We sell servo axes online and by catalogue to builders of packing and assembly machines. We need an AC servo motor with a 60 mm flange, a position encoder and no brake, to run from our existing drive.

1. Volume is 40,000 a year. Works cost should stay under 70 euros, plugs included.
2. Output is 400 W: 1.27 Nm continuous at 3000 rpm, 4.5 Nm peak, and a top speed of 6000 rpm.
3. The drive gives three phases in the 200 V class, 2.5 A continuous and 9.1 A peak. Its encoder port gives 5 V and talks RS-485.
4. The motor fits the standard plate: pilot 50 h7, 3 mm high, and four M4 screws on a 70 mm circle. Customers tighten these from behind with a straight key.
5. The shaft is 14 h6 and ends 30 mm before the mounting face. It has a keyway 5 mm wide and 20 mm long, and an M5 end thread.
6. The shaft carries 245 N across it at mid-key, and 88 N along it.
7. Length behind the mounting face is at most 120 mm, and mass at most 1.5 kg.
8. Rotor inertia is at most 0.6 kg cm2, for quick starts.
9. Position resolves to 20 bits a turn or finer. The motor must start from rest without first hunting for its angle.
10. Water ingress is our costliest return. We need IP67 except where the shaft comes out, at 0 to 40 °C ambient.
11. Cables join by our stock angle plugs: power, 5-way, M2 screws at 14.6 x 20 mm; encoder, 7-way, M2 screws at 16.5 x 8 mm. A damaged cable or plug must be changeable without opening the motor.
12. The maker is a general motor works with foundry, press, machining, moulding, winding, finishing and electronics shops. It has outside suppliers for extrusions, forgings, sintered parts, rubber, magnets and catalogue parts.

**Design reasoning**

The plate fixes the front of this motor, and the drive fixes its current. My freedom is the space behind the face: a 60 mm square, up to 120 mm long. At 2.5 A I need 1.27 / 2.5 = 0.51 Nm/A, and at 9.1 A I need 4.5 Nm after the iron starts to saturate.

**Torque from 2.5 A**

Ferrite magnets would be cheapest. Their remanence is about 0.4 T against 1.3 T for neodymium, so a 42 mm core would grow to about 135 mm, longer than the whole motor may be. I take neodymium, on the surface of the rotor.

The stator has twelve teeth and the rotor ten poles. The stator sheets are 56 mm outside and 35 mm in the bore, and the stack is 42 mm long. The rotor is 34 mm across, which leaves an air gap of 0.5 mm. Taken as solid steel, the rotor with its end rings weighs 0.33 kg, and 0.5 x 0.33 x 17² gives 48 kg mm², or 0.48 kg cm2. Vents and the gaps between magnets bring it to about 0.45. That leaves room under 0.6, but not for a much fatter rotor, since inertia rises with the fourth power of diameter.

Twelve loose tooth segments would be easier to wind, but they mean twelve pieces to handle and a bore that is only as round as their joints. I choose a closed ring wound by a needle. The slot mouth is 2.2 mm, or 1.8 mm between its liners, and passes a 1.4 mm needle. Each tooth takes 50 turns of 0.45 mm wire. Over the enamel they need 50 x 0.51² = 13 mm² of the 14.7 mm² on each side. Four teeth in series make a phase of about 2.3 ohms. I estimate 0.54 Nm/A with the magnets at 100 °C: 1.34 Nm at rated current, and 4.6 Nm at peak.

The wire carries 2.5 / 0.159 = 16 A/mm², which is high. Copper loss is 3 x 2.5² x 2.3 = 43 W when cold. The coils therefore need a solid path for heat, so they are potted in a heat-conducting epoxy that fills the ends and the lanes between them.

Twelve slots and ten poles cog 60 times a turn, every 6 degrees. I split the magnets into two rows set 3 degrees apart, so the main cogging of one row opposes that of the other. One rotor sheet serves both rows, because the rear pack is turned over. A motor takes 120 sheets of each kind, 4.8 million a year, so both are stamped in progressive dies. The magnets are glued under a 0.15 mm stainless sleeve. At 6000 rpm each one pulls outward with 0.0036 x 0.0152 x 628² = 22 N.

**A frame that keeps water out**

The cheapest frame leaves the stack bare between two end shields. Its 119 sheet joints would then all be part of the seal, which is a poor bet against IP67. I enclose the stack in an aluminium body. An extruded body would carry the raised connector pad along its full length, to be milled away again. At 40,000 a year and this price, die casting suits the body, front flange, rear shield and encoder cover. Machining is kept to the fits, joint faces, holes and plug seats.

The frame has a groove down each corner. An M4 head, 7 mm across, clears the groove by about 1 mm and a straight key reaches it. Four M3 x 75 tie screws clamp shield, body and flange. They stand beside the grooves, outside the O-rings, so their holes need no sealing. The three joints are spigots with 1 mm O-rings squeezed 22 %, and dowels clock them. Flat gaskets seal the plugs. A threaded port in the cover lets every motor be leak-tested before it ships.

The stack is ground and shrunk into the heated body with 0.044 to 0.070 mm of interference. Running heat takes 56 x 10e-6 x 75 = 0.042 mm of that, so the loosest pair keeps only 0.002 mm, which an estimated temperature can't prove. The resin keys it as well; its grip at 4.5 Nm, hot, has yet to be worked out.

**Shaft and bearings**

The bearings' middles are 71.5 mm apart, and the 245 N acts 22.5 mm before the front one. The front bearing sees 245 x 94 / 71.5 = 322 N, and the rear one 77 N. A sealed 6002 in front lets the 14 mm shaft end pass. With a catalogue rating of 5.6 kN it lasts (5600 / 322)³ million turns, about 29,000 h at 3000 rpm. A sealed 6000, rated 4.6 kN, is enough behind for 0.56 x 77 + 2 x 60 = 163 N.

The front bearing takes thrust both ways. A screwed keeper holds its outer ring, and a collar and snap ring hold its inner ring. The rear bearing slides, since a hot aluminium frame outgrows the steel shaft by about 0.05 mm. A wave washer of about 60 N loads it, and an O-ring in its seat stops the outer ring from creeping round.

The shaft is C45. Bending is worst at the 14.6 mm relief under the front bearing's rear edge: 5.25 Nm / 305 mm³ = 17 MPa. Tripled for the notch, that is 51 MPa against an endurance limit of about 250 MPa, so fits and shoulders set the diameters.

**Reading the angle**

A magnetic sensor on the shaft's end is cheaper, but it sees one cycle a turn and would have to split it into a million steps. A glass disc with 512 lines needs only 2,048 steps a line for 20 bits. At a track radius of 11 mm, a shaft shift of 0.05 mm would look like 0.26 degrees to a single head. Two heads on opposite sides cancel it. They need no trimming, which saves bench time. Commutation tracks on the disc give the pole position at power-on. The disc's offset is measured on the finished motor and stored.

**Getting current through the wall**

Loose leads from coils to socket would be soldered by hand in a tight space. Instead, twelve pins in the rear coil former rise into a ring-shaped connection board, which makes the series links and the star (its copper isn't in the model yet, and must be laid out). Three forks on it face the socket. As the socket is pushed in from above, its phase pins run into flares that close from 2.3 to 1.3 mm. They are soldered from the open rear end and buried in resin. The earth pin goes to a lug with its own M3 screw in the body. The encoder lead has a loop under the cover, so the cover can lie beside the motor while the lead is plugged in.

**Building and opening it**

The wound stator goes into the hot body from the front. Earth, socket, solder and resin follow. The front bearing is locked in the flange, the finished rotor is pressed in and the snap ring fitted through the 24 mm opening. This group slides into the stator, then come the rear shield and tie screws. Carrier, disc, board and cover follow from behind, then the plugs. Four screws open the encoder. The potted stator and its power socket cannot be repaired.

**Check against the brief**

1. Cost: not costed, which must come before tooling. The castings, stamped sheets, wound ring and untrimmed heads serve it.
2. Torque and speed: to be tested. The estimates leave 5 % at rated torque and 2 % at peak. At 6000 rpm back-EMF is about 196 V between lines, so the drive must weaken the field; whether ours can is to be confirmed. Copper loss, about 62 W at 130 °C, must also be shown to keep the winding under class F's 155 °C.
3. Drive: 200 V winding, 5 V encoder supply and a wire pair for RS-485, met. The encoder board's circuit is not designed here, so its exchange with the drive is to be tested. Torque at its current limits is under 2.
4. Flange: met by a pilot 50 h7, 3 mm high, and 4.5 mm holes on 70 mm, with straight access to the screws.
5. Shaft end: met by 14 h6, 30 mm out, keyway 5 x 20 mm, M5.
6. Shaft loads: met. If 88 N pulls outward together with the 245 N, the washer's 60 N adds to it. The front bearing then sees 0.56 x 322 + 1.7 x 148 = 432 N, and its life drops to about 12,000 h at 3000 rpm. The brief names no life, so sales must say if that is enough.
7. Length 106 mm and mass 1.3 kg: met.
8. Inertia about 0.45 kg cm2: met.
9. Resolution of 20 bits: to be tested. Start from rest: the commutation tracks give the pole position; to be tested with the board's circuit.
10. IP67 and ambient: to be tested. I expect the frame near 95 °C at rated load, too hot to touch. A yellow hot-surface sign therefore stands behind the label on each side of the body, and our manual calls for a guard wherever a hand can reach the motor, open enough to let cooling air past.
11. Plugs: met, at 14.6 x 20 and 16.5 x 8 mm, and both come off from outside. Their M2 screws engage less than 3 mm of aluminium, so repeated changes need care, and a torque set by trial.
12. Maker: met. Its shops cast, stamp, machine, mould, wind and fit the boards; magnets, rubber and catalogue parts are bought.

The tightest shrink fit loads the body at the tie holes with an estimated 112 MPa at 20 °C and 130 MPa at 0 °C, against a yield of 160 MPa. With the bore to H6 and a fit of 0.048 to 0.080 mm, it would reach yield near -16 °C, which a winter store can see. I therefore hold the bore to H5 and the fit to 0.070 mm at most, which puts yield near -33 °C. Our manual sets -20 °C as the lowest for storage, where the load is about 148 MPa. That is an estimate 8 % under yield, so a full stress calculation must confirm it.

design.py (build123d, millimetres) builds the pieces and their assembly, and ends with product, the parts list, where each made piece names the folder of its shop programs. Its other words: bodies: what moves as one, the first standing still; joins: how the copies of a body hold; joints: a tree, each at 0 in the pose drawn; cables: drawn only; order: each copy with the way it comes from, and how far; show: about six seconds of the product at work; stands: false if it is held, hung or bolted down; mounted: what a wall, door or bench holds; in_place: wound, tied or threaded where it sits; yearly: how many are made in a year; spec: the ratings, loads, sizes and flows of such a product; drives: what moves each axis; tools: tool points with their payload; tolerances: datums, sizes and fits that matter, by piece. Part 1 of 3:

FILE: design.py
"""AC servo motor, 400 W, 1.27 Nm at 3000 rpm, 60 mm flange, optical encoder, no brake.

Pieces on the shaft's axis are built about Z: z is the distance behind the mounting face, +Y is up, and
-X is the side of the approval label. Plugs and sockets are built on their pad: z up, x rearward.
"""

from functools import cache
from math import cos, radians, sin, tan

from build123d import *


# ---- Frame
FRAME = 60
GROOVE_ROOT, GROOVE_R, GROOVE_EDGE_R, GROOVE_DRAFT = 20.3, 4.5, 1.2, 2
EAR_Z, BODY_Z, SHIELD_Z, COVER_Z, FOOT_Z, END_Z = 6, 9, 75.5, 80, 87.3, 106
EAR_R = 4
MOUNT_PCD, MOUNT_D = 70, 4.5  # the usual 60 mm servo flange, for M4 screws
PILOT_D, PILOT_H, OPENING_D = 50, 3, 24  # pilot 50 h7 of the same flange; the opening passes the snap ring, 22.6 across when spread
LOBE_FAR, LOBE_NEAR = 26.5, 16  # tie and cover screws stand beside the grooves, in two pinwheels
NOTCH_R, NOTCH_LIP_R, NOTCH_FLOOR_Z, NOTCH_ROOF_Z = 3.4, 0.8, 78.3, 81.6
FIELD_X, FIELD_Z, FIELD_DEPTH = 16, 72, 0.15  # shallow field beside the power pad
CUP_D, CUP_EDGE_R, CUP_ROOT_R, CUP_WALL = 45.2, 2, 1.2, 2
PORT_D, PORT_BOSS_D, PORT_BOSS_Z, PORT_SINK = 4, 8, 100.5, 0.8
LABEL_L, LABEL_H, LABEL_T, LABEL_R, LABEL_Z, LABEL_Y = 34, 15.5, 0.1, 1.5, 40, -1  # the rating label on the far side is alike
SIGN_R, SIGN_Z, SIGN_Y = 9.5, 66.3, -2.6  # a hot-surface sign behind each label

# ---- Die castings and their fits
STOCK, DRAFT, CORE_DRAFT = 0.4, 1.2, 3
FIT, LEAD = 0.03, 0.3  # play of a spigot; lead-in chamfer
FRONT_BORE, REAR_BORE, COVER_BORE = 56, 55, 42
SPIGOT_L, SPIGOT_BORE, BOSS_Z = 4, 51, 83
CORD, GLAND_START, GLAND_W, GLAND_DEPTH = 1, 0.8, 1.4, 0.78  # O-rings are squeezed 22 %, beyond the ramp
RAMP_L, RAMP_H = 1.1, 0.4  # 20 degree lead-in of each sealed bore, 0.36 wider at its mouth than the ring
DOWEL_AT, DOWEL_D, DOWEL_L, DOWEL_SEAT, DOWEL_HOLE, DOWEL_ROOM = (12.3, -27.6), 2, 10, 6.5, 2.1, 4  # ISO 2338 pins clock all three joints
CLEAR_M3, CLEAR_M25, CLEAR_M2 = 3.4, 2.9, 2.2
TIE_L, COVER_SCREW_L, TIP_ROOM = 75, 12, 2
CEILING_Y = 18.8
POINT, FLAT, MOUTH = 140, 180, 0.15  # drill points; chamfer of a tapped hole
# Blind tapped holes: thread, pitch, depth of the tap's tip, drilled depth, drill point. The full thread ends two pitches
# short of the tip, and still takes the longest screw of its tolerance
TIE_TAP, KEEPER_TAP, CARRIER_TAP = (3, 0.5, 7.5, 8.3, FLAT), (2.5, 0.45, 6, 6.8, POINT), (2.5, 0.45, 5.3, 6.1, POINT)
SIGNAL_TAP, SHAFT_TAP = (2, 0.4, 3.9, 4.55, POINT), (5, 0.8, 13.6, 15.5, POINT)
POWER_TAP = (2, 0.4, 3.6, 4.2, FLAT)  # close over the stator's seat, so cut by a bottoming tap with a lead of 1.5 pitches

# ---- Bearings: bore, outside, width, shoulder of the inner ring
FRONT_BEARING, REAR_BEARING = (15, 32, 9, 20.4), (10, 26, 8, 15.1)
JOURNAL_GRIP, SEAT_GRIP, FLOAT_PLAY = 0.005, 0.015, 0.01  # journals k5, front seat N6, rear seat H7, for sealed C3 bearings
CREEP_DEPTH = 0.85  # groove in the rear seat: its O-ring, squeezed 15 %, lets the warm bearing slide but not creep round
REAR_BEARING_Z, WAVE_GAP, WAVE_FREE, WAVE_T, WAVE_W = 72, 1, 1.75, 0.35, 3.2
KEEPER_T, KEEPER_BORE, KEEPER_D, KEEPER_PCD, KEEPER_EAR_R = 1.2, 28, 38, 41, 3.8
KEEPER_Z = BODY_Z - 0.15  # the bosses lie low: the keeper pinches even the narrowest outer ring, then dishes onto them; drawn flat

# ---- Shaft: 14 h6 with a DIN 6885 keyway 5 x 3 x 20 and an M5 end hole; the key is supplied beside the motor and is not fitted
SHAFT_D, SHAFT_OUT, STEP_Z = 14, 30, -PILOT_H - 1  # a hub seats on the step, clear of the pilot
KEY_W, KEY_DEPTH, KEY_L, KEY_START = 5, 3, 20, 2
CLIP_D, CLIP_W, CLIP_T = 14.3, 1.1, 1  # groove for a DIN 471 ring
COLLAR_D, CORE_BORE, CORE_GRIP, NECK_D, SEAL_D, STUB_D = 19, 16, 0.015, 13, 8, 6
TAB_SLOT_W, TAB_FLOOR = 4, 6.9  # slot for the tabs of the rotor sheets
HUB_Z, TAIL_Z, FLAT_DEPTH, FLAT_L, RELIEF = 84, 91, 0.5, 4, 0.2

# ---- Stator: a closed ring of 12 teeth, needle wound with 50 turns of 0.45 mm wire each (0.51 over its enamel). Two neighbouring teeth
# are wound in one run, in opposite senses, and a phase is two such pairs: 2.3 ohms, 2.9 mH. With magnets at 100 C it gives 0.54 Nm/A:
# 1.34 Nm at 2.5 A, and 4.6 Nm at 9.1 A as the teeth saturate. Back-EMF is 98 V between lines at 3000 rpm; the drive weakens the
# field near 6000 rpm
SLOTS, SHEET, SHEETS, STACK_Z = 12, 0.35, 120, 18.5
STACK_L = SHEET * SHEETS  # stacks and packs are built to length within 0.2, varnish included; the count is nominal
STACK_END_Z = STACK_Z + STACK_L
STATOR_BORE, STATOR_GRIP = 35, 0.07  # the stack is ground and shrunk in at 200 C; it stays tight at running heat, and the potting keys it
TOOTH_W, TIP_U, YOKE_U, SLOT_MOUTH, SLOT_R = 4.2, 18.4, 24.6, 2.2, 0.4  # u runs out along a tooth
LANE_IN, LANE_OUT = 1.8, 1.6  # way for the 1.4 mm needle between the lined tooth tips and the coils, and at the slot's bottom
PEG_U, PEG_D, PEG_GRIP, PEG_SHEETS, PEG_ANGLES = 26.1, 1.5, 0.03, 7, (90, 270)
PEG_SLOT_L = 2  # one peg is pressed into a round hole, the other into a radial slot that takes up the former's shrinkage
KEY_PEG_D, KEY_PEG_ANGLES = 1, (210, 330)  # two thin pegs stand free in their holes, so the formers fit one way only
CLOCK_D, CLOCK_ANGLE = 1.6, 277
LINER_T, LINER_PLAY, LIP_U, CUFF = 0.19, 0.01, 17.35, 0.8  # the lips line the slot's mouth, and the cuffs overlap the formers
WIND_U0, WIND_U1, WIND_W, WIRE_D = TIP_U + 0.25, YOKE_U - 0.25, TOOTH_W + 0.4, 0.45
FORMER_D, FORMER_H, CHEEK_T, SADDLE_H, SADDLE_R = 54.4, 4.5, 0.88, 1, 0.6
GATE_U = REAR_BORE / 2 - 0.6  # a flat on the rim keeps the gate's vestige, 0.5 at most, off the body's bore; the resin buries it
TERMINAL_R, TERMINAL_ANGLE = 25.95, 20  # angle from the middle of a pair
TERMINAL_D, TERMINAL_L, TERMINAL_SHANK, TERMINAL_GRIP, TERMINAL_SEAT = 1, 6.1, 0.8, 0.02, 2.8
STAKE_U, STAKE_ANGLES, POST_H, STAKE_D, STAKE_HEAD_D, STAKE_HEAD_H = 25.6, (30, 150, 240, 300), 1.3, 1.1, 2, 0.5
RING_BOARD_D, RING_BOARD_BORE, RING_BOARD_T = 54.2, 36, 1.2
RING_BOARD_Z = STACK_END_Z + FORMER_H + POST_H
SOLDER_HOLE, STAKE_HOLE = 1.3, 1.35
RESIN_Z = 13.6, 70.6  # ends of the potting, 0.6 and 0.9 short of the spigots

# ---- Rotor: 10 poles in two rows that are set out of line against cogging; air gap 0.5, inertia 0.45 kg cm2
POLES, ROWS, SKEW = 10, 2, 3
ROTOR_D, SLEEVE_T, GLUE = 34, 0.15, 0.1
SEAT_U, RIB_H, MAGNET_W = 13.75, 0.6, 8.2
MAGNET_D = ROTOR_D - 2 * SLEEVE_T - 2 * GLUE
PACK_L = STACK_L / ROWS
MAGNET_L = PACK_L - 0.4  # clear of the other row and of the rings, even on a short pack
VENT_D, VENT_PCD, BALANCE_T = 2.5, 22, 2
BALANCE_BORE = CORE_BORE - 0.015  # brass loosens when hot, so it grips 0.03

# ---- Encoder: two reflective heads read the disc on opposite sides, so that a shift of the shaft cancels. They bear 0.3 of offset,
# and need no trimming; the disc's angle to the back-EMF is measured on the finished motor and stored on the board
HUB_D, HUB_L, HUB_FLANGE_D, HUB_FLANGE_T, HUB_NOSE_D, HUB_NOSE_H, SET_SCREW_Z, SET_SCREW_L = 13, 6, 16, 1, 8, 1.2, 2.5, 4
DISC_D, DISC_T, TRACK_R, HEAD_H, HEAD_GAP = 26, 1, 11, 0.9, 1.2
CARRIER_D, CARRIER_BORE, CARRIER_T, CARRIER_FLAT_Y = 38, 14, 1.5, 17.8
POST_R, POST_ANGLE, POST_D, POST_PILOT, PIN_ANGLES = 16.2, 40, 4.4, 1.8, (-40, 150)  # the board fits one way only
FOOT_R, FOOT_SCREW_ANGLE, FOOT_PEG_ANGLE, FOOT_PEG_HOLE, FOOT_PEG_H = 16.5, 115, 245, 2, 2
ALIGN_PLAY = 0.1  # at the carrier's pilot, its one peg and the board's pins
BOARD_Z, BOARD_T = HUB_Z + HUB_L + DISC_T + HEAD_GAP + HEAD_H, 1.6
CARRIER_H = BOARD_Z - BOSS_Z
BOARD_SCREW_HOLE, BOARD_PIN_D = 2.4, 1.5
BOARD_PIN_HOLE = BOARD_PIN_D + ALIGN_PLAY
HEADER_AT, HEADER_H, HEADER_FLOOR, HEADER_PITCH, MATED_H = (0, -12.5), 4.7, 1.2, 1, 6.2
HEADER_PIN_W, HEADER_PIN_H, HEADER_FOOT, CRIMP_W, CRIMP_L, CRIMP_TOP = 0.3, 3.2, 1.7, 0.7, 1, 5

# ---- Power plug: JN6 pattern, five positions, four M2 screws at 14.6 x 20
POWER_Z, POWER_X, POWER_Y, POWER_PAD_L = 65, -7.8, 33, 19.2
POWER_FOOT, POWER_SCREWS = (18.6, 24, 4.2), (14.6, 20)
POWER_SHELL, POWER_SHELL_H, POWER_GLAND_H, POWER_NUT_D, POWER_CABLE_D = 16.8, 20.6, 12.9, 16, 7
POWER_WINDOW, POWER_SEAT, POWER_WELL = (3.4, 12.2, 1.6), (12, 17, 2.6), (10.6, 14.8, 2.1)  # length, width, corner radius
WELL_DEPTH, WINDOW_DEPTH = 3.6, 10  # the well under the socket holds the earth screw, and the window in its floor passes the phases
PIN_D, PHASE_X, EARTH_X, PIN_PITCH, SLEEVE_D = 1, 3.6, -2.1, 4.2, 1.7
PHASE_Y, LUG_T, LOCK_T, BARREL_R = 20, 0.6, 0.4, 1.1
FORK_T, FORK_H, FORK_PLAY, FORK_LAND, FORK_THROAT = 0.3, 2.2, 0.15, 1, 0.3  # solder fills the play on each side of a phase pin
FORK_SLOT = PIN_D + 2 * FORK_PLAY
FORK_W = FORK_SLOT + 2 * FORK_T
FLARE_L, FLARE_ANGLE, FLARE_FOOT = 1, 30, 0.5  # the wings that lead a pin into the throat
FORK_TAILS = [(1, 1.2, SOLDER_HOLE), (-1, 0.7, 0.85)]  # place along the pin, width, hole; unlike, so the mouth can only face the socket

# ---- Encoder plug: JN6 pattern, seven positions, four M2 screws at 16.5 x 8
SIGNAL_Z, SIGNAL_Y, PAD_STEP_Z = 95.75, 25, 94
SIGNAL_FOOT, SIGNAL_SCREWS = (20.5, 12, 2.3), (16.5, 8)
SIGNAL_SHELL, SIGNAL_SHELL_H, SIGNAL_GLAND_H, SIGNAL_NUT_D, SIGNAL_CABLE_D = 11.6, 13, 7.3, 12.4, 5
SIGNAL_WINDOW, SIGNAL_SEAT = (9, 6.4, 1.6), (11, 8.4, 2.1)
SIGNAL_PIN_D, SIGNAL_PITCH, SIGNAL_ROWS_X = 0.6, 0.9, (2.8, 1.2)
SEAT_DEPTH, GASKET_T, GASKET_ROOM, WASHERS_T = 1.2, 0.8, 0.65, 0.95
SOCKET_DEPTH, PIN_TAIL, CORE_D = 4.8, 1.2, 1.3

UP = (Align.CENTER, Align.CENTER, Align.MIN)
DOWN = (Align.CENTER, Align.CENTER, Align.MAX)
QUARTERS = (0, 90, 180, 270)
CUT = Mode.SUBTRACT


def slope(angle):
    return tan(radians(angle))


def polar(r, angle):
    return r * cos(radians(angle)), r * sin(radians(angle))


def spun(x, y, angle):
    c, s = polar(1, angle)
    return x * c - y * s, x * s + y * c


def corners(length, width):
    return [(a * length / 2, b * width / 2) for a, b in ((-1, -1), (1, -1), (1, 1), (-1, 1))]


MOUNT_HOLES = [polar(MOUNT_PCD / 2, 45 + a) for a in QUARTERS]
TIE_HOLES = [spun(LOBE_NEAR, LOBE_FAR, a) for a in QUARTERS]
COVER_HOLES = [spun(-LOBE_NEAR, LOBE_FAR, a) for a in QUARTERS]
KEEPER_HOLES = [polar(KEEPER_PCD / 2, 45 + a) for a in QUARTERS]
FOOT_SCREWS = [polar(FOOT_R, FOOT_SCREW_ANGLE + a) for a in (0, 180)]
FOOT_PEG = polar(FOOT_R, FOOT_PEG_ANGLE)
BOARD_SCREWS = [polar(POST_R, POST_ANGLE + a) for a in (0, 180)]
BOARD_PINS = [polar(POST_R, a) for a in PIN_ANGLES]
HEADS = [(0, side * TRACK_R) for side in (-1, 1)]
TEETH = [360 / SLOTS * k for k in range(SLOTS)]
PAIRS = [a + 180 / SLOTS for a in TEETH[1::2]]
TERMINALS = [polar(TERMINAL_R, a + side * TERMINAL_ANGLE) for a in PAIRS for side in (-1, 1)]
HOLE_PEG, SLOT_PEG = [polar(PEG_U, a) for a in PEG_ANGLES]
KEY_PEGS = [polar(PEG_U, a) for a in KEY_PEG_ANGLES]
STAKES = [polar(STAKE_U, a) for a in STAKE_ANGLES]
CLOCK_AT = polar(FRONT_BORE / 2, CLOCK_ANGLE)
PHASE_PINS = [(PHASE_X, k * PIN_PITCH) for k in (-1, 0, 1)]  # V, U, W
EARTH_PIN, EARTH_SCREW = (EARTH_X, PIN_PITCH), (EARTH_X, -PIN_PITCH)
PHASE_PADS = [(POWER_X + y, PHASE_Y) for _, y in PHASE_PINS]
FORK_HOLES = [([(x, y + along) for x, y in PHASE_PADS], hole) for along, _, hole in FORK_TAILS]
SIGNAL_PINS = [(SIGNAL_ROWS_X[k % 2], (k - 2) * SIGNAL_PITCH) for k in range(5)]  # 5 V, 0 V, data +, data -, shield
HEADER_WAYS = [((k - 2) * HEADER_PITCH, 0) for k in range(len(SIGNAL_PINS))]
POWER_PAD = Plane((POWER_X, POWER_Y, POWER_Z), x_dir=(0, 0, 1), z_dir=(0, 1, 0))
SIGNAL_PAD = Plane((0, SIGNAL_Y, SIGNAL_Z), x_dir=(0, 0, 1), z_dir=(0, 1, 0))


# ================================================================ shared features

def turned(*profile, radii=None):
    """A solid of revolution about Z through (r, z) points; radii rounds the corners that it numbers."""
    with BuildPart() as part:
        with BuildSketch(Plane.XZ) as section:
            with BuildLine():
                Polyline(*profile, close=True)
            make_face()
            for k, r in (radii or {}).items():
                fillet(section.vertices().sort_by_distance(profile[k])[0], r)
        revolve(axis=Axis.Z)
    return part.part


def drafted(sketch, z0, z1, angle, edge_r=0.0):
    """The sketch drawn from z0 to z1, narrowing by the draft angle; edge_r rounds its far end."""
    with BuildPart() as part:
        with BuildSketch(Plane.XY.offset(z0)):
            add(sketch)
        extrude(amount=z1 - z0, dir=(0, 0, 1))
        if angle:
            sides = [face for face in part.faces() if face.bounding_box().size.Z > 0.01]
            draft(sides, Plane((0, 0, z0), z_dir=(0, 0, z1 - z0)), angle)
        if edge_r:
            fillet(part.faces().sort_by(Axis.Z)[-1 if z1 > z0 else 0].edges(), edge_r)
    return part.part


def rounded(length, width, r):
    with BuildSketch() as sketch:
        RectangleRounded(length, width, r)
    return sketch.sketch


def grown(size, by):
    length, width, r = size
    return length + 2 * by, width + 2 * by, r + by


def outline(grow=0.0):
    """The frame's section: a square with a groove along each corner for the mounting screws."""
    half, root = FRAME / 2 + grow, GROOVE_ROOT + grow
    lip = root - (half - root) * slope(GROOVE_DRAFT)
    with BuildSketch() as sketch:
        Polygon(*[spun(x, y, a) for a in QUARTERS for x, y in ((half, lip), (root, root), (lip, half))], align=None)
        fillet([v for v in sketch.vertices() if abs(abs(v.X) - abs(v.Y)) < 0.01], GROOVE_R - grow)
        fillet([v for v in sketch.vertices() if max(abs(v.X), abs(v.Y)) > half - 0.01], GROOVE_EDGE_R + grow)
    return sketch.sketch


def sector(r0, r1, half_angle, r):
    """A piece of a ring about +X, with round corners."""
    with BuildSketch() as sketch:
        Circle(r1)
        Circle(r0, mode=CUT)
        Polygon((0, 0), polar(2 * r1, -half_angle), polar(2 * r1, half_angle), align=None, mode=Mode.INTERSECT)
        fillet(sketch.vertices(), r)
    return sketch.sketch


def tie_notch(z0, z1):
    """Room for a tie screw's head, open to the side and to the groove; widest at z0."""
    with BuildSketch() as sketch:
        with Locations((LOBE_NEAR + NOTCH_R, LOBE_FAR + NOTCH_R)):
            RectangleRounded(4 * NOTCH_R, 4 * NOTCH_R, NOTCH_R - 0.2)
    return drafted(sketch.sketch, z0, z1, CORE_DRAFT)


def notch_lips(part, z):
    """The edges at height z where the tie screws' notches meet the frame's sides."""
    return [part.edges().sort_by(lambda edge: (edge.center() - Vector(*spun(LOBE_NEAR - NOTCH_R, FRAME / 2, a), z)).length)[0] for a in QUARTERS]


def drilled(d, depth):
    """A blind hole down from z = 0, with the drill's point."""
    return turned((0, 1), (d / 2, 1), (d / 2, -depth), (0, -depth - d / 2 / slope(POINT / 2)))


def tapped(d, pitch, tap_depth, drill_depth, point):
    """A blind tapped hole down from z = 0."""
    core = (d - pitch) / 2
    return turned((0, 1), (d / 2 + MOUTH, 1), (d / 2 + MOUTH, 0), (d / 2, -MOUTH), (d / 2, -tap_depth), (core, -tap_depth), (core, -drill_depth),
                  (0, -drill_depth - core * slope(90 - point / 2)))


def spigot(d, z, way):
    """(r, z) from the root of a spigot for bore d to its end, past the O-ring's groove; way is 1 or -1."""
    r, floor, gland_end = (d - FIT) / 2, d / 2 - GLAND_DEPTH, GLAND_START + GLAND_W
    steps = [(r, 0), (r, GLAND_START), (floor, GLAND_START), (floor, gland_end), (r, gland_end), (r, SPIGOT_L - LEAD), (r - LEAD, SPIGOT_L)]
    return [(radius, z + way * along) for radius, along in steps]


def ramp(d, z, way):
    """(r, z) of the lead-in that squeezes an O-ring into bore d."""
    return [(d / 2 + RAMP_H, z), (d / 2, z + way * RAMP_L)]


# ================================================================ frame

BEYOND = 45  # a radius outside the flange's corners
SEAT_R = (FRONT_BEARING[1] - SEAT_GRIP) / 2
FLANGE_FRONT = [(OPENING_D / 2, -PILOT_H + LEAD), (OPENING_D / 2 + LEAD, -PILOT_H), (PILOT_D / 2 - 0.5, -PILOT_H), (PILOT_D / 2, 0.5 - PILOT_H), (PILOT_D / 2, 0)]
FLANGE_SPIGOT = spigot(FRONT_BORE, BODY_Z, 1)
FLANGE_BORE = [(SPIGOT_BORE / 2, BODY_Z + SPIGOT_L), (SPIGOT_BORE / 2, KEEPER_Z), (SEAT_R + 0.5, KEEPER_Z), (SEAT_R, KEEPER_Z - 0.5), (SEAT_R, 0),
               (SEAT_R - 2, 0), (SEAT_R - 2, -0.5), (OPENING_D / 2, -0.5)]


@cache
def flange_casting():
    front, web, rear, top = -PILOT_H - STOCK, 2, BODY_Z + STOCK, BODY_Z + SPIGOT_L + STOCK
    with BuildPart() as part:
        add(drafted(rounded(FRAME + 0.2, FRAME + 0.2, EAR_R), -STOCK, EAR_Z, DRAFT))
        add(drafted(outline(0.1), -STOCK, rear, DRAFT))
        add(turned((0, front), (PILOT_D / 2 + 0.3, front), (PILOT_D / 2 + 0.5, -STOCK), (PILOT_D / 2 + 2, -STOCK), (0, 1), radii={2: 0.6}))
        add(turned((SPIGOT_BORE / 2 - 0.5, rear), (FRONT_BORE / 2 + 0.5, rear), (FRONT_BORE / 2 + 0.3, top), (SPIGOT_BORE / 2 - 0.3, top)))
        add(turned((0, front), (OPENING_D / 2 - 0.3, front), (OPENING_D / 2 - 0.5, -STOCK), (0, -STOCK)), mode=CUT)
        add(turned((0, -STOCK), (OPENING_D / 2 - 0.5, -STOCK), (OPENING_D / 2 - 0.45, 0.3), (SEAT_R - 0.8, 0.3), (SEAT_R - 0.3, rear), (0, rear), radii={3: 0.8}), mode=CUT)
        add(turned((18.2, rear), (24.9, rear), (24.5, web), (18.6, web), radii={2: 0.8, 3: 0.8}), mode=CUT)
        with Locations([(x, y, web - 0.5) for x, y in KEEPER_HOLES]):  # screw bosses
            Cone(3, 2.6, rear - web + 0.5, align=UP)
        with PolarLocations(21.5, 4):  # ribs
            add(drafted(rounded(8.6, 2.6, 0.6), web - 0.5, rear, CORE_DRAFT))
        with Locations([(x, y, web) for x, y in COVER_HOLES]):  # the lobes without a screw are cored
            Cone(1.5, 1.9, rear - web, align=UP, mode=CUT)
        with PolarLocations(0, 4):  # curved pockets in the pilot
            add(drafted(sector(19.8, 23, 31, 0.9), front, -STOCK, CORE_DRAFT, 0.6), mode=CUT)
    return part.part


def make_front_flange():
    with BuildPart() as part:
        add(flange_casting())
        add(turned(*FLANGE_FRONT, (BEYOND, 0), (BEYOND, BODY_Z), *FLANGE_SPIGOT, *FLANGE_BORE), mode=Mode.INTERSECT)
        with Locations(*MOUNT_HOLES):
            Cylinder(MOUNT_D / 2, EAR_Z, align=UP, mode=CUT)
        with Locations([(x, y, BODY_Z) for x, y in TIE_HOLES]):
            add(tapped(*TIE_TAP), mode=CUT)
        with Locations([(x, y, KEEPER_Z) for x, y in KEEPER_HOLES]):
            add(tapped(*KEEPER_TAP), mode=CUT)
        with Locations((*DOWEL_AT, BODY_Z)):
            add(drilled(DOWEL_D, DOWEL_SEAT), mode=CUT)
    return part.part


BODY_BORE = [*ramp(FRONT_BORE, BODY_Z, 1), (FRONT_BORE / 2, STACK_END_Z), (REAR_BORE / 2, STACK_END_Z), *ramp(REAR_BORE, SHIELD_Z, -1)[::-1]]
EARTH_HOLE_DEPTH = 7


def cored_well():
    """The well and the window in the power pad, as cast."""
    with BuildPart() as part:
        add(drafted(rounded(*grown(POWER_WELL, -0.2)), STOCK, STOCK - WELL_DEPTH, 2))
        with Locations((PHASE_X, 0)):
            add(drafted(rounded(*grown(POWER_WINDOW, -0.35)), STOCK - WELL_DEPTH, -WINDOW_DEPTH - 1, 2))
    return POWER_PAD * part.part


@cache
def body_casting():
    front, rear, sunk = BODY_Z - STOCK, SHIELD_Z + STOCK, 6
    flush = GROOVE_ROOT - (POWER_Y - sunk - GROOVE_ROOT) * slope(GROOVE_DRAFT) + POWER_X  # the pad's side continues the groove's wall
    length = POWER_PAD_L + 2 * sunk * slope(GROOVE_DRAFT)
    with BuildPart() as part:
        with BuildSketch(Plane.XY.offset(front)):
            add(outline())
        extrude(amount=rear - front)
        add(POWER_PAD * drafted(rounded(length, 2 * flush, 1.8), -sunk, STOCK, GROOVE_DRAFT))
        with BuildSketch(Plane.YZ.offset(POWER_X)):  # cove behind the pad
            with Locations((FRAME / 2, POWER_Z + POWER_PAD_L / 2)):
                Rectangle(0.8, 0.8, align=Align.MIN)
            with Locations((FRAME / 2 + 0.8, POWER_Z + POWER_PAD_L / 2 + 0.85)):
                Circle(0.79, mode=CUT)
        extrude(amount=flush - 2, both=True)
        with Locations((POWER_X + flush, FRAME / 2, FIELD_Z)):
            Box(FIELD_X - POWER_X - flush, FIELD_DEPTH, rear - FIELD_Z, align=(Align.MIN, Align.MAX, Align.MIN), mode=CUT)
        add(turned((0, front), (FRONT_BORE / 2 - 0.25, front), (REAR_BORE / 2 - 0.55, STACK_END_Z), (REAR_BORE / 2 - 0.25, rear), (0, rear)), mode=CUT)
        add(cored_well(), mode=CUT)
    return part.part


def make_stator_body():
    with BuildPart() as part:
        add(body_casting())
        add(turned(*BODY_BORE, (BEYOND, SHIELD_Z), (BEYOND, BODY_Z)), mode=Mode.INTERSECT)
        with Locations(*TIE_HOLES):
            Cylinder(CLEAR_M3 / 2, COVER_Z, align=UP, mode=CUT)
        with Locations([(x, y, SHIELD_Z) for x, y in COVER_HOLES]):  # room for the tips of the cover screws
            add(drilled(CLEAR_M3, TIP_ROOM), mode=CUT)
        with Locations(Location((*DOWEL_AT, BODY_Z), (180, 0, 0)), (*DOWEL_AT, SHIELD_Z)):
            add(drilled(DOWEL_HOLE, DOWEL_ROOM), mode=CUT)
        split(bisect_by=POWER_PAD, keep=Keep.BOTTOM)
        for size, x, depth in ((POWER_SEAT, 0, SEAT_DEPTH), (POWER_WELL, 0, WELL_DEPTH), (POWER_WINDOW, PHASE_X, WINDOW_DEPTH)):
            with BuildSketch(POWER_PAD), Locations((x, 0)):
                RectangleRounded(*size)
            extrude(amount=-depth, mode=CUT)
        with Locations(POWER_PAD), Locations((*EARTH_SCREW, -WELL_DEPTH)):
            Cylinder(3 / 2, EARTH_HOLE_DEPTH, align=DOWN, mode=CUT)
        with Locations(POWER_PAD), Locations(*corners(*POWER_SCREWS)):
            add(tapped(*POWER_TAP), mode=CUT)
    return part.part


NOSE_Z = SHIELD_Z - SPIGOT_L
FLOAT_R, WAVE_SEAT_Z = (REAR_BEARING[1] + FLOAT_PLAY) / 2, REAR_BEARING_Z + REAR_BEARING[2] + WAVE_GAP
RIM_Z, PILOT_R, CREEP_Z = COVER_Z + SPIGOT_L, (CARRIER_D + ALIGN_PLAY) / 2, REAR_BEARING_Z + REAR_BEARING[2] / 2
SHIELD_SPIGOT, SHIELD_BOSS = spigot(REAR_BORE, SHIELD_Z, -1), spigot(COVER_BORE, COVER_Z, 1)
SHIELD_BORE = [(FLOAT_R + 0.5, NOSE_Z), (FLOAT_R, NOSE_Z + 0.5), (FLOAT_R, WAVE_SEAT_Z), (SEAL_D / 2 + 0.5, WAVE_SEAT_Z), (SEAL_D / 2 + 0.5, BOSS_Z)]
CARRIER_SEAT = [(PILOT_R, BOSS_Z), (PILOT_R, RIM_Z - LEAD), (PILOT_R + LEAD, RIM_Z)]


@cache
def shield_casting():
    nose, front, rear, back, floor = NOSE_Z - STOCK, SHIELD_Z - STOCK, COVER_Z + STOCK, RIM_Z + STOCK, 77.5
    with BuildPart() as part:
        add(drafted(outline(0.05), front, rear, DRAFT))
        add(turned((0, nose), (REAR_BORE / 2 + 0.3, nose), (REAR_BORE / 2 + 0.5, front), (0, front)))
        add(turned((0, rear), (COVER_BORE / 2 + 0.5, rear), (COVER_BORE / 2 + 0.3, back), (PILOT_R - 0.3, back), (PILOT_R - 0.5, BOSS_Z + STOCK), (0, BOSS_Z + STOCK)))
        add(turned((16, nose), (25.2, nose), (24.8, floor), (16.4, floor), radii={2: 1, 3: 1}), mode=CUT)
        add(turned((0, nose), (FLOAT_R - 0.3, nose), (FLOAT_R - 0.8, WAVE_SEAT_Z - STOCK), (0, WAVE_SEAT_Z - STOCK), radii={2: 0.8}), mode=CUT)
        with Locations([(x, y, nose) for x, y in FOOT_SCREWS]):  # screw bosses
            Cone(3, 3.4, floor + 0.5 - nose, align=UP)
        with PolarLocations(20.8, 4, FOOT_SCREW_ANGLE):  # ribs
            add(drafted(rounded(10.6, 2.6, 0.6), floor + 0.5, nose, CORE_DRAFT))
        with PolarLocations(0, 4):
            add(tie_notch(rear, NOTCH_FLOOR_Z), mode=CUT)
        fillet(notch_lips(part, (rear + NOTCH_FLOOR_Z) / 2), NOTCH_LIP_R)
    return part.part


def make_rear_shield():
    with BuildPart() as part:
        add(shield_casting())
        add(turned(*SHIELD_BORE, *CARRIER_SEAT, *SHIELD_BOSS[::-1], (BEYOND, COVER_Z), (BEYOND, SHIELD_Z), *SHIELD_SPIGOT), mode=Mode.INTERSECT)
        with Locations((0, 0, CREEP_Z)):
            Cylinder(REAR_BEARING[1] / 2 + CREEP_DEPTH, GLAND_W, mode=CUT)
        with Locations(*TIE_HOLES):
            Cylinder(CLEAR_M3 / 2, COVER_Z, align=UP, mode=CUT)
        with Locations(*COVER_HOLES):
            Cylinder(2.5 / 2, COVER_Z, align=UP, mode=CUT)
        with Locations([(x, y, BOSS_Z) for x, y in FOOT_SCREWS]):
            add(tapped(*CARRIER_TAP), mode=CUT)
        with Locations((*FOOT_PEG, BOSS_Z)):
            add(drilled(FOOT_PEG_HOLE, FOOT_PEG_H + 0.5), mode=CUT)
        with Locations(DOWEL_AT):
            Cylinder(DOWEL_D / 2, COVER_Z, align=UP, mode=CUT)
    return part.part


COVER_SEAT = [*ramp(COVER_BORE, COVER_Z, 1), (COVER_BORE / 2, RIM_Z + 0.3)]
PLUG_NOTCH_W, PLUG_NOTCH_Z = 14, SIGNAL_Z - SIGNAL_FOOT[0] / 2 - 0.3


@cache
def cup_room():
    """The room for the encoder, flat on top under the plug's pad"""
    front, floor, r = COVER_Z - STOCK, END_Z - CUP_WALL, COVER_BORE / 2 - 0.3
    with BuildPart() as part:
        add(turned((0, front), (r, front), (r - (floor - front) * slope(2), floor), (PORT_BOSS_D / 2 + 0.2, floor),
                   (PORT_BOSS_D / 2, PORT_BOSS_Z), (0, PORT_BOSS_Z), radii={2: 1, 3: 1}))
        with BuildSketch(Plane.YZ):
            Polygon((CEILING_Y + 0.7, RIM_Z + 0.8), (CEILING_Y, floor), (r + 1, floor), (r + 1, RIM_Z + 0.8), align=None)
        extrude(amount=r, both=True, mode=CUT)
    return part.part


@cache
def cover_casting():
    front, r, sunk = COVER_Z - STOCK, CUP_D / 2, 5
    spread = 2 * sunk * slope(1)
    with BuildPart() as part:
        add(drafted(outline(0.05), front, FOOT_Z, DRAFT))
        add(turned((0, FOOT_Z - 1), (r + 2, FOOT_Z - 1), (r + 2, FOOT_Z), (r, FOOT_Z), (r - (END_Z - FOOT_Z) * slope(DRAFT), END_Z), (0, END_Z),
                   radii={3: CUP_ROOT_R, 4: CUP_EDGE_R}))
        with BuildSketch(Plane.XZ.offset(-SIGNAL_Y + sunk)):  # pad, flush with the cup's end
            with Locations((0, END_Z)):
                RectangleRounded(SIGNAL_FOOT[1] + spread, END_Z - PAD_STEP_Z, 1.2, align=(Align.CENTER, Align.MAX))
        extrude(amount=-sunk - STOCK, taper=1)
        with BuildSketch(Plane.XZ.offset(-SIGNAL_Y + sunk)):
            with Locations((0, PAD_STEP_Z + 3)):
                Rectangle(SIGNAL_FOOT[1] + spread - 0.5, PAD_STEP_Z - FOOT_Z + 5.5, align=(Align.CENTER, Align.MAX))
        extrude(amount=-sunk - STOCK, taper=1)
        with BuildSketch(Plane.XY.offset(FOOT_Z - 1)), Locations((0, r - 2)):  # blends between the pad and the cup
            Trapezoid(SIGNAL_FOOT[1] + 4, 1.6, 35, align=(Align.CENTER, Align.MIN))
        extrude(amount=END_Z - CUP_EDGE_R - FOOT_Z + 0.7)
        notch = SIGNAL_PAD * drafted(rounded(2 * (SIGNAL_Z - PLUG_NOTCH_Z) + spread, PLUG_NOTCH_W + spread, 1.6), sunk + 1, STOCK, 1)
        add(notch, mode=CUT)
        add(cup_room(), mode=CUT)
        with Locations((0, 0, END_Z)):  # spot round the port
            Cylinder(PORT_BOSS_D / 2 - 0.7, 0.1, align=DOWN, mode=CUT)
        with PolarLocations(0, 4):
            add(tie_notch(front, NOTCH_ROOF_Z), mode=CUT)
        fillet(notch_lips(part, (front + NOTCH_ROOF_Z) / 2), NOTCH_LIP_R)
        for angle, floor in zip(QUARTERS, (FOOT_Z, PLUG_NOTCH_Z, FOOT_Z, FOOT_Z)):  # pockets that keep the foot's wall even
            add(Rot(Z=angle) * drafted(sector(23.6, 27.6, 20, 1.4), front, floor - 2.2, CORE_DRAFT, 0.8), mode=CUT)
    return part.part


def make_encoder_cover():
    with BuildPart() as part:
        add(cover_casting())
        add(turned((0, COVER_SEAT[-1][1]), *COVER_SEAT[::-1], (BEYOND, COVER_Z), (BEYOND, SHIELD_Z), (0, SHIELD_Z)), mode=CUT)
        with Locations(*COVER_HOLES):
            Cylinder(CLEAR_M25 / 2, FOOT_Z, align=UP, mode=CUT)
        with Locations(Location((*DOWEL_AT, COVER_Z), (180, 0, 0))):
            add(drilled(DOWEL_HOLE, DOWEL_ROOM), mode=CUT)
        Cylinder(PORT_D / 2, END_Z, align=UP, mode=CUT)  # leak-test port
        with BuildSketch(SIGNAL_PAD):
            RectangleRounded(2 * (SIGNAL_Z - PLUG_NOTCH_Z), PLUG_NOTCH_W, 1.5)
        extrude(amount=6, mode=CUT)
        with BuildSketch(SIGNAL_PAD):
            RectangleRounded(*SIGNAL_WINDOW)
        extrude(amount=CEILING_Y - 1 - SIGNAL_Y, mode=CUT)
        with BuildSketch(SIGNAL_PAD):
            RectangleRounded(*SIGNAL_SEAT)
        extrude(amount=-SEAT_DEPTH, mode=CUT)
        with Locations(SIGNAL_PAD), Locations(*corners(*SIGNAL_SCREWS)):
            add(tapped(*SIGNAL_TAP), mode=CUT)
    return part.part


def make_label():
    with BuildPart() as part:
        with BuildSketch():
            RectangleRounded(LABEL_L, LABEL_H, LABEL_R)
        extrude(amount=LABEL_T)
    return part.part


def make_hot_sign():
    """A triangle that warns of the hot surface; its heat waves are drawn as plain bars."""
    with BuildPart() as part:
        with BuildSketch() as triangle:
            Polygon(*[polar(SIGN_R, a) for a in (90, 210, 330)], align=None)
            fillet(triangle.vertices(), LABEL_R)
        extrude(amount=LABEL_T)
        with BuildSketch(Plane.XY.offset(LABEL_T)):
            with Locations((0, -2.4)):
                Rectangle(7, 0.8)
            with Locations((-2, 0), (0, 0), (2, 0)):
                Rectangle(0.7, 2.6)
        extrude(amount=-0.05, mode=CUT)
    return part.part


def make_bearing_keeper():
    with BuildPart() as part:
        with BuildSketch() as plate:
            Circle(KEEPER_D / 2)
            with Locations(*KEEPER_HOLES):
                Circle(KEEPER_EAR_R)
            fillet([v for v in plate.vertices() if abs(Vector(v).length - KEEPER_D / 2) < 0.01], 2)
            Circle(KEEPER_BORE / 2, mode=CUT)
            with Locations(*KEEPER_HOLES):
                Circle(CLEAR_M25 / 2, mode=CUT)
        extrude(amount=KEEPER_T)
    return part.part


# ================================================================ stator

def slot_points(inset=0.0):
    """Corners of one half of the slot beside the tooth on +X: tooth's tip, tooth's root, middle of the yoke."""
    u = YOKE_U - inset
    return [(TIP_U + inset, TOOTH_W / 2 + inset), (u, TOOTH_W / 2 + inset), (u, u * slope(180 / SLOTS))]


def across_slot(half):
    """Points of half a slot, then their images on the next tooth."""
    return half + [spun(u, -v, 360 / SLOTS) for u, v in half[-2::-1]]


def mouth_point(u, gap=SLOT_MOUTH):
    """A point on the edge of a gap along the middle of the slot."""
    return u, u * slope(180 / SLOTS) - gap / 2 / cos(radians(180 / SLOTS))


@cache
def stator_window():
    """What is punched out between two teeth."""
    points = across_slot([mouth_point(STATOR_BORE / 2 - 2), mouth_point(TIP_U), *slot_points()])
    with BuildSketch() as sketch:
        Polygon(*points, align=None)
        fillet([sketch.vertices().sort_by_distance(p)[0] for p in points[2:-2]], SLOT_R)
    return sketch.sketch


@cache
def stator_section():
    with BuildSketch() as sketch:
        Circle((FRONT_BORE + STATOR_GRIP) / 2)
        Circle(STATOR_BORE / 2, mode=CUT)
        with PolarLocations(0, SLOTS):
            add(stator_window(), mode=CUT)
        with Locations(HOLE_PEG, *KEY_PEGS):
            Circle(PEG_D / 2, mode=CUT)
        with Locations(SLOT_PEG):
            SlotOverall(PEG_SLOT_L, PEG_D, rotation=PEG_ANGLES[1], mode=CUT)
        with Locations(CLOCK_AT):  # the shrinking fixture clocks this notch to the body's dowel hole
            Circle(CLOCK_D / 2, mode=CUT)
    return sketch.sketch


def make_stator_lamination():
    with BuildPart() as part:
        extrude(stator_section(), SHEET)
    return part.part


def liner_points(inset):
    return across_slot([*(mouth_point(u, SLOT_MOUTH - 2 * inset) for u in (LIP_U, TIP_U + inset)), *slot_points(inset)])


@cache
def make_slot_liner():
    """One film lines the slot, the backs of both tooth tips and the mouth between them."""
    outer, inner = liner_points(LINER_PLAY), liner_points(LINER_PLAY + LINER_T)
    with BuildPart() as part:
        with BuildSketch() as film:
            Polygon(*outer, *inner[::-1], align=None)
            fillet([film.vertices().sort_by_distance(p)[0] for p in outer[2:-2]], SLOT_R - LINER_PLAY)
            fillet([film.vertices().sort_by_distance(p)[0] for p in inner[1:-1]], SLOT_R - LINER_PLAY - LINER_T)
        extrude(amount=STACK_L + 2 * CUFF, dir=(0, 0, 1))
    return part.part


def former_tooth():
    """The saddle and the inner cheek on the tooth on +X. The cheek is no wider than the tooth's tip, so the needle passes it."""
    _, half = mouth_point(TIP_U - CHEEK_T)
    with BuildPart() as part:
        with BuildSketch(), Locations((TIP_U, 0)):
            Rectangle(CHEEK_T, 2 * half, align=(Align.MAX, Align.CENTER))
        extrude(amount=FORMER_H, taper=0.5)
        with BuildSketch(Plane.YZ.offset(TIP_U - 0.3)) as saddle:
            Rectangle(TOOTH_W, SADDLE_H, align=(Align.CENTER, Align.MIN))
            fillet(saddle.vertices().group_by(Axis.Y)[-1], SADDLE_R)
        extrude(amount=YOKE_U - TIP_U + 0.6)
    return part.part


@cache
def make_front_former():
    """One ring for all twelve teeth, pressed into the stack by two pegs and keyed by two more; z = 0 is the stack's face."""
    tip = -PEG_SHEETS * SHEET
    with BuildPart() as part:
        Cone(FORMER_D / 2, FORMER_D / 2 - FORMER_H * slope(0.6), FORMER_H, align=UP)
        with BuildSketch():
            RegularPolygon(YOKE_U, SLOTS, major_radius=False, rotation=180 / SLOTS)
        extrude(amount=FORMER_H, taper=-0.6, mode=CUT)
        with BuildSketch(), Locations((GATE_U, 0)):
            Rectangle(1, FORMER_D, align=(Align.MIN, Align.CENTER))
        extrude(amount=FORMER_H, taper=-0.6, mode=CUT)
        with PolarLocations(0, SLOTS):
            add(former_tooth())
        for places, peg in (([HOLE_PEG, SLOT_PEG], (PEG_D + PEG_GRIP) / 2), (KEY_PEGS, KEY_PEG_D / 2)):
            with Locations(*places):
                add(turned((0, 0), (peg, 0), (peg, tip + LEAD), (peg - LEAD, tip), (0, tip)))
    return part.part


@cache
def rear_former(staked):
    """The front ring with seats for the terminal pins, and posts for the connection board."""
    top = POST_H + RING_BOARD_T
    spare = STAKE_HEAD_H * (STAKE_HEAD_D / STAKE_D) ** 2 + 0.1
    end = ([(STAKE_D / 2, top), (STAKE_HEAD_D / 2, top), (STAKE_HEAD_D / 2, top + STAKE_HEAD_H), (0, top + STAKE_HEAD_H)] if staked else
           [(STAKE_D / 2, top + spare - LEAD), (STAKE_D / 2 - LEAD, top + spare), (0, top + spare)])
    with BuildPart() as part:
        add(make_front_former())
        with Locations([(x, y, FORMER_H) for x, y in TERMINALS]):
            Cylinder((TERMINAL_SHANK - TERMINAL_GRIP) / 2, TERMINAL_SEAT, align=DOWN, mode=CUT)
        with Locations([(x, y, FORMER_H) for x, y in STAKES]):
            add(turned((0, 0), (0.9, 0), (0.9, POST_H), (STAKE_D / 2, POST_H), *end))
    return part.part


def make_rear_former():
    return rear_former(True)


@cache
def make_terminal_pin():
    """Pointed at both ends, and pressed in up to its shoulder; z = 0 is the floor of its seat."""
    r, stem = TERMINAL_D / 2, TERMINAL_SHANK / 2
    return turned((0, 0.1), (stem - 0.2, 0.1), (stem, 0.4), (stem, TERMINAL_SEAT), (r, TERMINAL_SEAT), (r, TERMINAL_L - 0.5), (r - LEAD, TERMINAL_L), (0, TERMINAL_L))


def tooth_winding():
    """The turns on the tooth on +X, clear of the needle's lane: 14.7 mm2 a side, with room for 54. They are one body"""
    core_l = STACK_L + 2 * SADDLE_H
    with BuildPart() as part:
        for u, half in (mouth_point(WIND_U0, LANE_IN), mouth_point(WIND_U1, LANE_OUT)):
            build = half - WIND_W / 2
            with BuildSketch(Plane.YZ.offset(u)):
                RectangleRounded(2 * half, core_l + 2 * build, SADDLE_R + build)
        loft(ruled=True)
        with BuildSketch(Plane.YZ.offset(TIP_U)):
            RectangleRounded(WIND_W, core_l, SADDLE_R)
        extrude(amount=YOKE_U - TIP_U, mode=CUT)
    return part.part

@cache
def make_coil():
    """One run of wire: wrapped on a terminal pin, round the two teeth beside +X, and wrapped on the next pin; z = 0 is the middle of the stack."""
    face, inside = STACK_L / 2, WIND_U1 - WIRE_D
    wrap = face + FORMER_H + 0.1
    with BuildPart() as part:
        with PolarLocations(0, 2, -180 / SLOTS, 2 * 360 / SLOTS):
            add(tooth_winding())
        with BuildSketch(Plane.XZ), Locations((YOKE_U, face + SADDLE_H)):  # from one tooth to the other, at the slot's bottom
            Circle(WIRE_D / 2)
        extrude(amount=LANE_OUT, both=True)
        for side in (-1, 1):
            r = inside / cos(radians(TERMINAL_ANGLE - 180 / SLOTS))
            rise = [(*polar(at, side * TERMINAL_ANGLE), z) for at, z in ((r, face + 2), (r, wrap + WIRE_D), (TERMINAL_R - TERMINAL_D / 2 - 0.1, wrap + WIRE_D))]
            with BuildLine():
                FilletPolyline(*rise, radius=WIRE_D)
            with BuildSketch(Plane(rise[0])):
                Circle(WIRE_D / 2)
            sweep()
            with Locations((*polar(TERMINAL_R, side * TERMINAL_ANGLE), wrap)):
                add(ring(TERMINAL_D + 2 * WIRE_D, TERMINAL_D, POST_H - 0.2))
    return part.part


def make_connection_board():
    with BuildPart() as part:
        with BuildSketch():
            Circle(RING_BOARD_D / 2)
            Circle(RING_BOARD_BORE / 2, mode=CUT)
            for places, d in ((TERMINALS, SOLDER_HOLE), *FORK_HOLES, (STAKES, STAKE_HOLE)):
                with Locations(*places):
                    Circle(d / 2, mode=CUT)
        extrude(amount=RING_BOARD_T)
    return part.part


@cache
def make_phase_terminal():
    """A fork of folded strip on the connection board. Its flared mouth faces the socket, along +Y, and takes a phase pin as the socket
    is seated; its top is open for the iron. Two pointed tails locate and clock it; z = 0 is the board's rear face."""
    tail_l = RING_BOARD_T + 0.6
    with BuildPart() as part:
        with BuildSketch(Plane.XZ.offset(-FORK_THROAT)) as channel:
            Rectangle(FORK_W, FORK_H, align=(Align.CENTER, Align.MIN))
            fillet(channel.vertices().group_by(Axis.Y)[0], FORK_T)
            with Locations((0, FORK_T)):
                Rectangle(FORK_SLOT, FORK_H, align=(Align.CENTER, Align.MIN), mode=CUT)
        extrude(amount=FORK_LAND)
        with BuildSketch(Plane.XY.offset(FLARE_FOOT)):
            with Locations((FORK_SLOT / 2, FORK_THROAT)):
                Rectangle(FORK_T, FLARE_L, rotation=-FLARE_ANGLE, align=Align.MIN)
            mirror(about=Plane.YZ)
        extrude(amount=FORK_H - FLARE_FOOT, dir=(0, 0, 1))
        for along, width, _ in FORK_TAILS:
            outer, inner = abs(along) + FORK_T / 2, abs(along) - FORK_T / 2
            with BuildSketch(Plane((0, 0, 0), x_dir=(0, along, 0), z_dir=(along, 0, 0))) as tail:
                Polygon((0, 0), (inner, 0), (inner, -tail_l), (outer, -tail_l), (outer, FORK_T), (0, FORK_T), align=None)
                fillet(tail.vertices().sort_by_distance((outer, FORK_T))[0], FORK_T)
            extrude(amount=width / 2, both=True)
        chamfer(part.edges().filter_by(Axis.Y).group_by(Axis.Z)[0], 0.2)
    return part.part


FRONT_FORMER_AT = Location((0, 0, STACK_Z), (0, 180, 0))
REAR_FORMER_AT = Location((0, 0, STACK_END_Z))
COIL_AT = Location((0, 0, STACK_Z + STACK_L / 2))
TERMINAL_Z, FORK_AT_Z = STACK_END_Z + FORMER_H - TERMINAL_SEAT, RING_BOARD_Z + RING_BOARD_T


def make_potting():
    """Resin poured in the upright body round a mandrel, until it covers the board and every live joint.
    It leads heat out, and its lug in the socket's window keys the stator."""
    inner, skin, buried = STATOR_BORE / 2, 0.02, WIND_W / 2 + 1
    lane = across_slot([mouth_point(inner - 1, LANE_IN - skin), mouth_point(WIND_U0 + skin, LANE_IN - skin), (WIND_U0 + skin, buried), (WIND_U1 - skin, buried),
                        slot_points(YOKE_U - WIND_U1 + skin)[-1]])
    with BuildPart() as part:
        for bore, z0, z1 in ((FRONT_BORE, RESIN_Z[0], STACK_Z), (REAR_BORE, STACK_END_Z, RESIN_Z[1])):
            add(turned((inner, z0), (bore / 2 - skin, z0), (bore / 2 - skin, z1), (inner, z1)))
        with BuildSketch(POWER_PAD.offset(-SOCKET_DEPTH)), Locations((PHASE_X, 0)):
            RectangleRounded(*grown(POWER_WINDOW, -skin))
        extrude(amount=SOCKET_DEPTH - WINDOW_DEPTH)
        with BuildSketch(Plane.XY.offset(STACK_Z - CUFF)), PolarLocations(0, SLOTS):  # the lined slots
            Polygon(*across_slot([mouth_point(inner - 1, SLOT_MOUTH + skin), mouth_point(TIP_U - skin, SLOT_MOUTH + skin), *slot_points(-skin)]), align=None)
        extrude(amount=STACK_L + 2 * CUFF, dir=(0, 0, 1), mode=CUT)
        with BuildSketch(Plane.XY.offset(STACK_Z - CUFF)):  # the mouths and the lanes between the coils
            with PolarLocations(0, SLOTS):
                Polygon(*lane, align=None)
            Circle(inner, mode=CUT)
        extrude(amount=STACK_L + 2 * CUFF, dir=(0, 0, 1))
        add([FRONT_FORMER_AT * make_front_former(), REAR_FORMER_AT * make_front_former()], mode=CUT)
        with Locations([COIL_AT * Rot(Z=a) for a in PAIRS]):
            add(make_coil(), mode=CUT)
        with Locations((0, 0, RING_BOARD_Z)):
            add(ring(RING_BOARD_D, RING_BOARD_BORE, RING_BOARD_T), mode=CUT)
        for places, d, height in ((TERMINALS, TERMINAL_D + skin, TERMINAL_L - TERMINAL_SEAT), (STAKES, STAKE_HEAD_D, POST_H + RING_BOARD_T + STAKE_HEAD_H)):
            with Locations([(x, y, STACK_END_Z + FORMER_H) for x, y in places]):
                Cylinder(d / 2, height, align=UP, mode=CUT)
        with Locations([(x, y, FORK_AT_Z) for x, y in PHASE_PADS]):
            add(make_phase_terminal(), mode=CUT)
            with Locations((0, FORK_THROAT)):  # the solder in the fork
                Box(FORK_W, FORK_LAND, FORK_H, align=(Align.CENTER, Align.MAX, Align.MIN), mode=CUT)
        with Locations(POWER_PAD), Locations(*PHASE_PINS):
            Cylinder(SLEEVE_D / 2, SLEEVE_DEPTH, align=DOWN, mode=CUT)
            Cylinder(PIN_D / 2, PHASE_DEPTH, align=DOWN, mode=CUT)
    return part.part


# ================================================================ rotor

def shaft_profile(grinding=0.0):
    """(r, z) from the output end to the tail, without grooves; the ground seats grow by grinding."""
    out, front, rear = SHAFT_D / 2 + grinding, (FRONT_BEARING[0] + JOURNAL_GRIP) / 2 + grinding, (REAR_BEARING[0] + JOURNAL_GRIP) / 2 + grinding
    core, stub = (CORE_BORE + CORE_GRIP) / 2 + grinding, (STUB_D - 0.02) / 2 + grinding
    core_z, core_end, rear_end = STACK_Z - BALANCE_T, STACK_END_Z + BALANCE_T + 1, REAR_BEARING_Z + REAR_BEARING[2] + 0.5
    return [(out - 0.5, -SHAFT_OUT), (out, 0.5 - SHAFT_OUT), (out, STEP_Z - 0.5), (front, STEP_Z), (front, FRONT_BEARING[2]),
            (COLLAR_D / 2, FRONT_BEARING[2]), (COLLAR_D / 2, core_z), (core, core_z), (core, core_end - 1), (core - 0.4, core_end),
            (NECK_D / 2, core_end), (NECK_D / 2, REAR_BEARING_Z), (rear, REAR_BEARING_Z), (rear, rear_end - 0.5), (rear - 0.3, rear_end),
            (SEAL_D / 2, rear_end), (SEAL_D / 2, HUB_Z), (stub, HUB_Z), (stub, TAIL_Z - LEAD), (stub - LEAD, TAIL_Z)]


# Grooves, each CLIP_W wide: diameter and front edge. The snap ring's, then the reliefs at ground shoulders
SHAFT_GROOVES = [(CLIP_D, -CLIP_W), (FRONT_BEARING[0] - 2 * RELIEF, FRONT_BEARING[2] - CLIP_W), (REAR_BEARING[0] - 2 * RELIEF, REAR_BEARING_Z)]
KEY_Z = KEY_START + KEY_L / 2 - SHAFT_OUT
TAB_SLOT_Z = STACK_Z + 0.1, STACK_END_Z + BALANCE_T + 1 + TAB_SLOT_W  # where the cutter stops and starts
CENTRE_D = 2.5


def make_shaft():
    with BuildPart() as part:
        add(turned((0, -SHAFT_OUT), *shaft_profile(), (CENTRE_D / 2, TAIL_Z), (0, TAIL_Z - CENTRE_D / 2 / slope(30))))
        for d, z in SHAFT_GROOVES:
            add(turned((d / 2, z), (COLLAR_D, z), (COLLAR_D, z + CLIP_W), (d / 2, z + CLIP_W)), mode=CUT)
        with Locations(Location((0, 0, -SHAFT_OUT), (180, 0, 0))):
            add(tapped(*SHAFT_TAP), mode=CUT)
            Cone(SHAFT_TAP[0] / 2 + 0.8 - 2 * slope(30), SHAFT_TAP[0] / 2 + 0.8, 2, align=DOWN, mode=CUT)
        with BuildSketch(Plane.XZ.offset(-SHAFT_D / 2)):
            with Locations((0, KEY_Z)):
                SlotOverall(KEY_L, KEY_W, rotation=90)
        extrude(amount=KEY_DEPTH, mode=CUT)
        with BuildSketch(Plane.XZ.offset(-TAB_FLOOR)):
            with Locations((0, sum(TAB_SLOT_Z) / 2)):
                SlotCenterToCenter(TAB_SLOT_Z[1] - TAB_SLOT_Z[0], TAB_SLOT_W, rotation=90)
        extrude(amount=-CORE_BORE / 2, mode=CUT)
        with Locations((0, STUB_D / 2, HUB_Z + SET_SCREW_Z)):  # flat for the hub's set screw
            Box(STUB_D, 2 * FLAT_DEPTH, FLAT_L, mode=CUT)
    return part.part


def pole_angle(k, row=0):
    return 360 / POLES * k + (row - 0.5) * SKEW


def rotor_points():
    """Ten flat magnet seats with a rib between each two."""
    v = MAGNET_W / 2 + 0.05
    return [spun(u, w, pole_angle(k)) for k in range(POLES) for u, w in ((SEAT_U + RIB_H, -v), (SEAT_U, -v), (SEAT_U, v), (SEAT_U + RIB_H, v))]


VENTS = [polar(VENT_PCD / 2, pole_angle(2 * k)) for k in range(POLES // 2)]


def make_rotor_lamination():
    """Sixty are bonded into a pack. The tab backs up the light press fit. The rear pack is turned over, which gives the skew."""
    with BuildPart() as part:
        with BuildSketch() as sheet:
            Polygon(*rotor_points(), align=None)
            Circle(CORE_BORE / 2, mode=CUT)
            with Locations((0, TAB_FLOOR + 0.15)):
                Rectangle(TAB_SLOT_W - 0.1, 2, align=(Align.CENTER, Align.MIN))
            fillet([v for v in sheet.vertices() if abs(v.Y - TAB_FLOOR) < 0.2 and abs(v.X) < TAB_SLOT_W], 0.2)
            with Locations(*VENTS):
                Circle(VENT_D / 2, mode=CUT)
        extrude(amount=SHEET)
    return part.part


def make_magnet():
    with BuildPart() as part:
        with BuildSketch():
            Circle(MAGNET_D / 2)
            with Locations((SEAT_U, 0)):
                Rectangle(10, MAGNET_W, align=(Align.MIN, Align.CENTER), mode=Mode.INTERSECT)
        extrude(amount=MAGNET_L)
    return part.part


def ring(outside, bore, height):
    return turned((bore / 2, 0), (outside / 2, 0), (outside / 2, height), (bore / 2, height))


SLEEVE_L = STACK_L + 2 * BALANCE_T


def make_magnet_sleeve():
    return ring(ROTOR_D, ROTOR_D - 2 * SLEEVE_T, SLEEVE_L)


def make_balance_ring():
    """The dimples that are drilled to balance each rotor are left out"""
    return ring(MAGNET_D, BALANCE_BORE, BALANCE_T)


# ================================================================ encoder

HUB_PROFILE = [(HUB_D / 2 - LEAD, 0), (HUB_D / 2, LEAD), (HUB_D / 2, HUB_L - HUB_FLANGE_T), (HUB_FLANGE_D / 2, HUB_L - HUB_FLANGE_T), (HUB_FLANGE_D / 2, HUB_L),
               (HUB_NOSE_D / 2 - FIT, HUB_L), (HUB_NOSE_D / 2 - FIT, HUB_L + HUB_NOSE_H - 0.2), (HUB_NOSE_D / 2 - FIT - 0.2, HUB_L + HUB_NOSE_H)]


def make_disc_hub():
    with BuildPart() as part:
        add(turned((STUB_D / 2, HUB_L + HUB_NOSE_H), (STUB_D / 2, LEAD), (STUB_D / 2 + LEAD, 0), *HUB_PROFILE))
        with BuildSketch(Plane.XZ):
            with Locations((0, SET_SCREW_Z)):
                Circle(3 / 2)
        extrude(amount=-HUB_D, mode=CUT)
    return part.part


def make_code_disc():
    with BuildPart() as part:
        add(ring(DISC_D, HUB_NOSE_D, DISC_T))
        with BuildSketch(Plane.XY.offset(DISC_T)):  # 512 lines, an index and three commutation tracks are drawn as 64 marks
            with PolarLocations(TRACK_R, 64):
                Rectangle(2.2, 0.5)
        extrude(amount=-0.05, mode=CUT)
    return part.part


def board_outline():
    with BuildSketch() as sketch:
        Circle(CARRIER_D / 2)
        with Locations((0, CARRIER_FLAT_Y)):
            Rectangle(CARRIER_D, 5, align=(Align.CENTER, Align.MIN), mode=CUT)
    return sketch.sketch
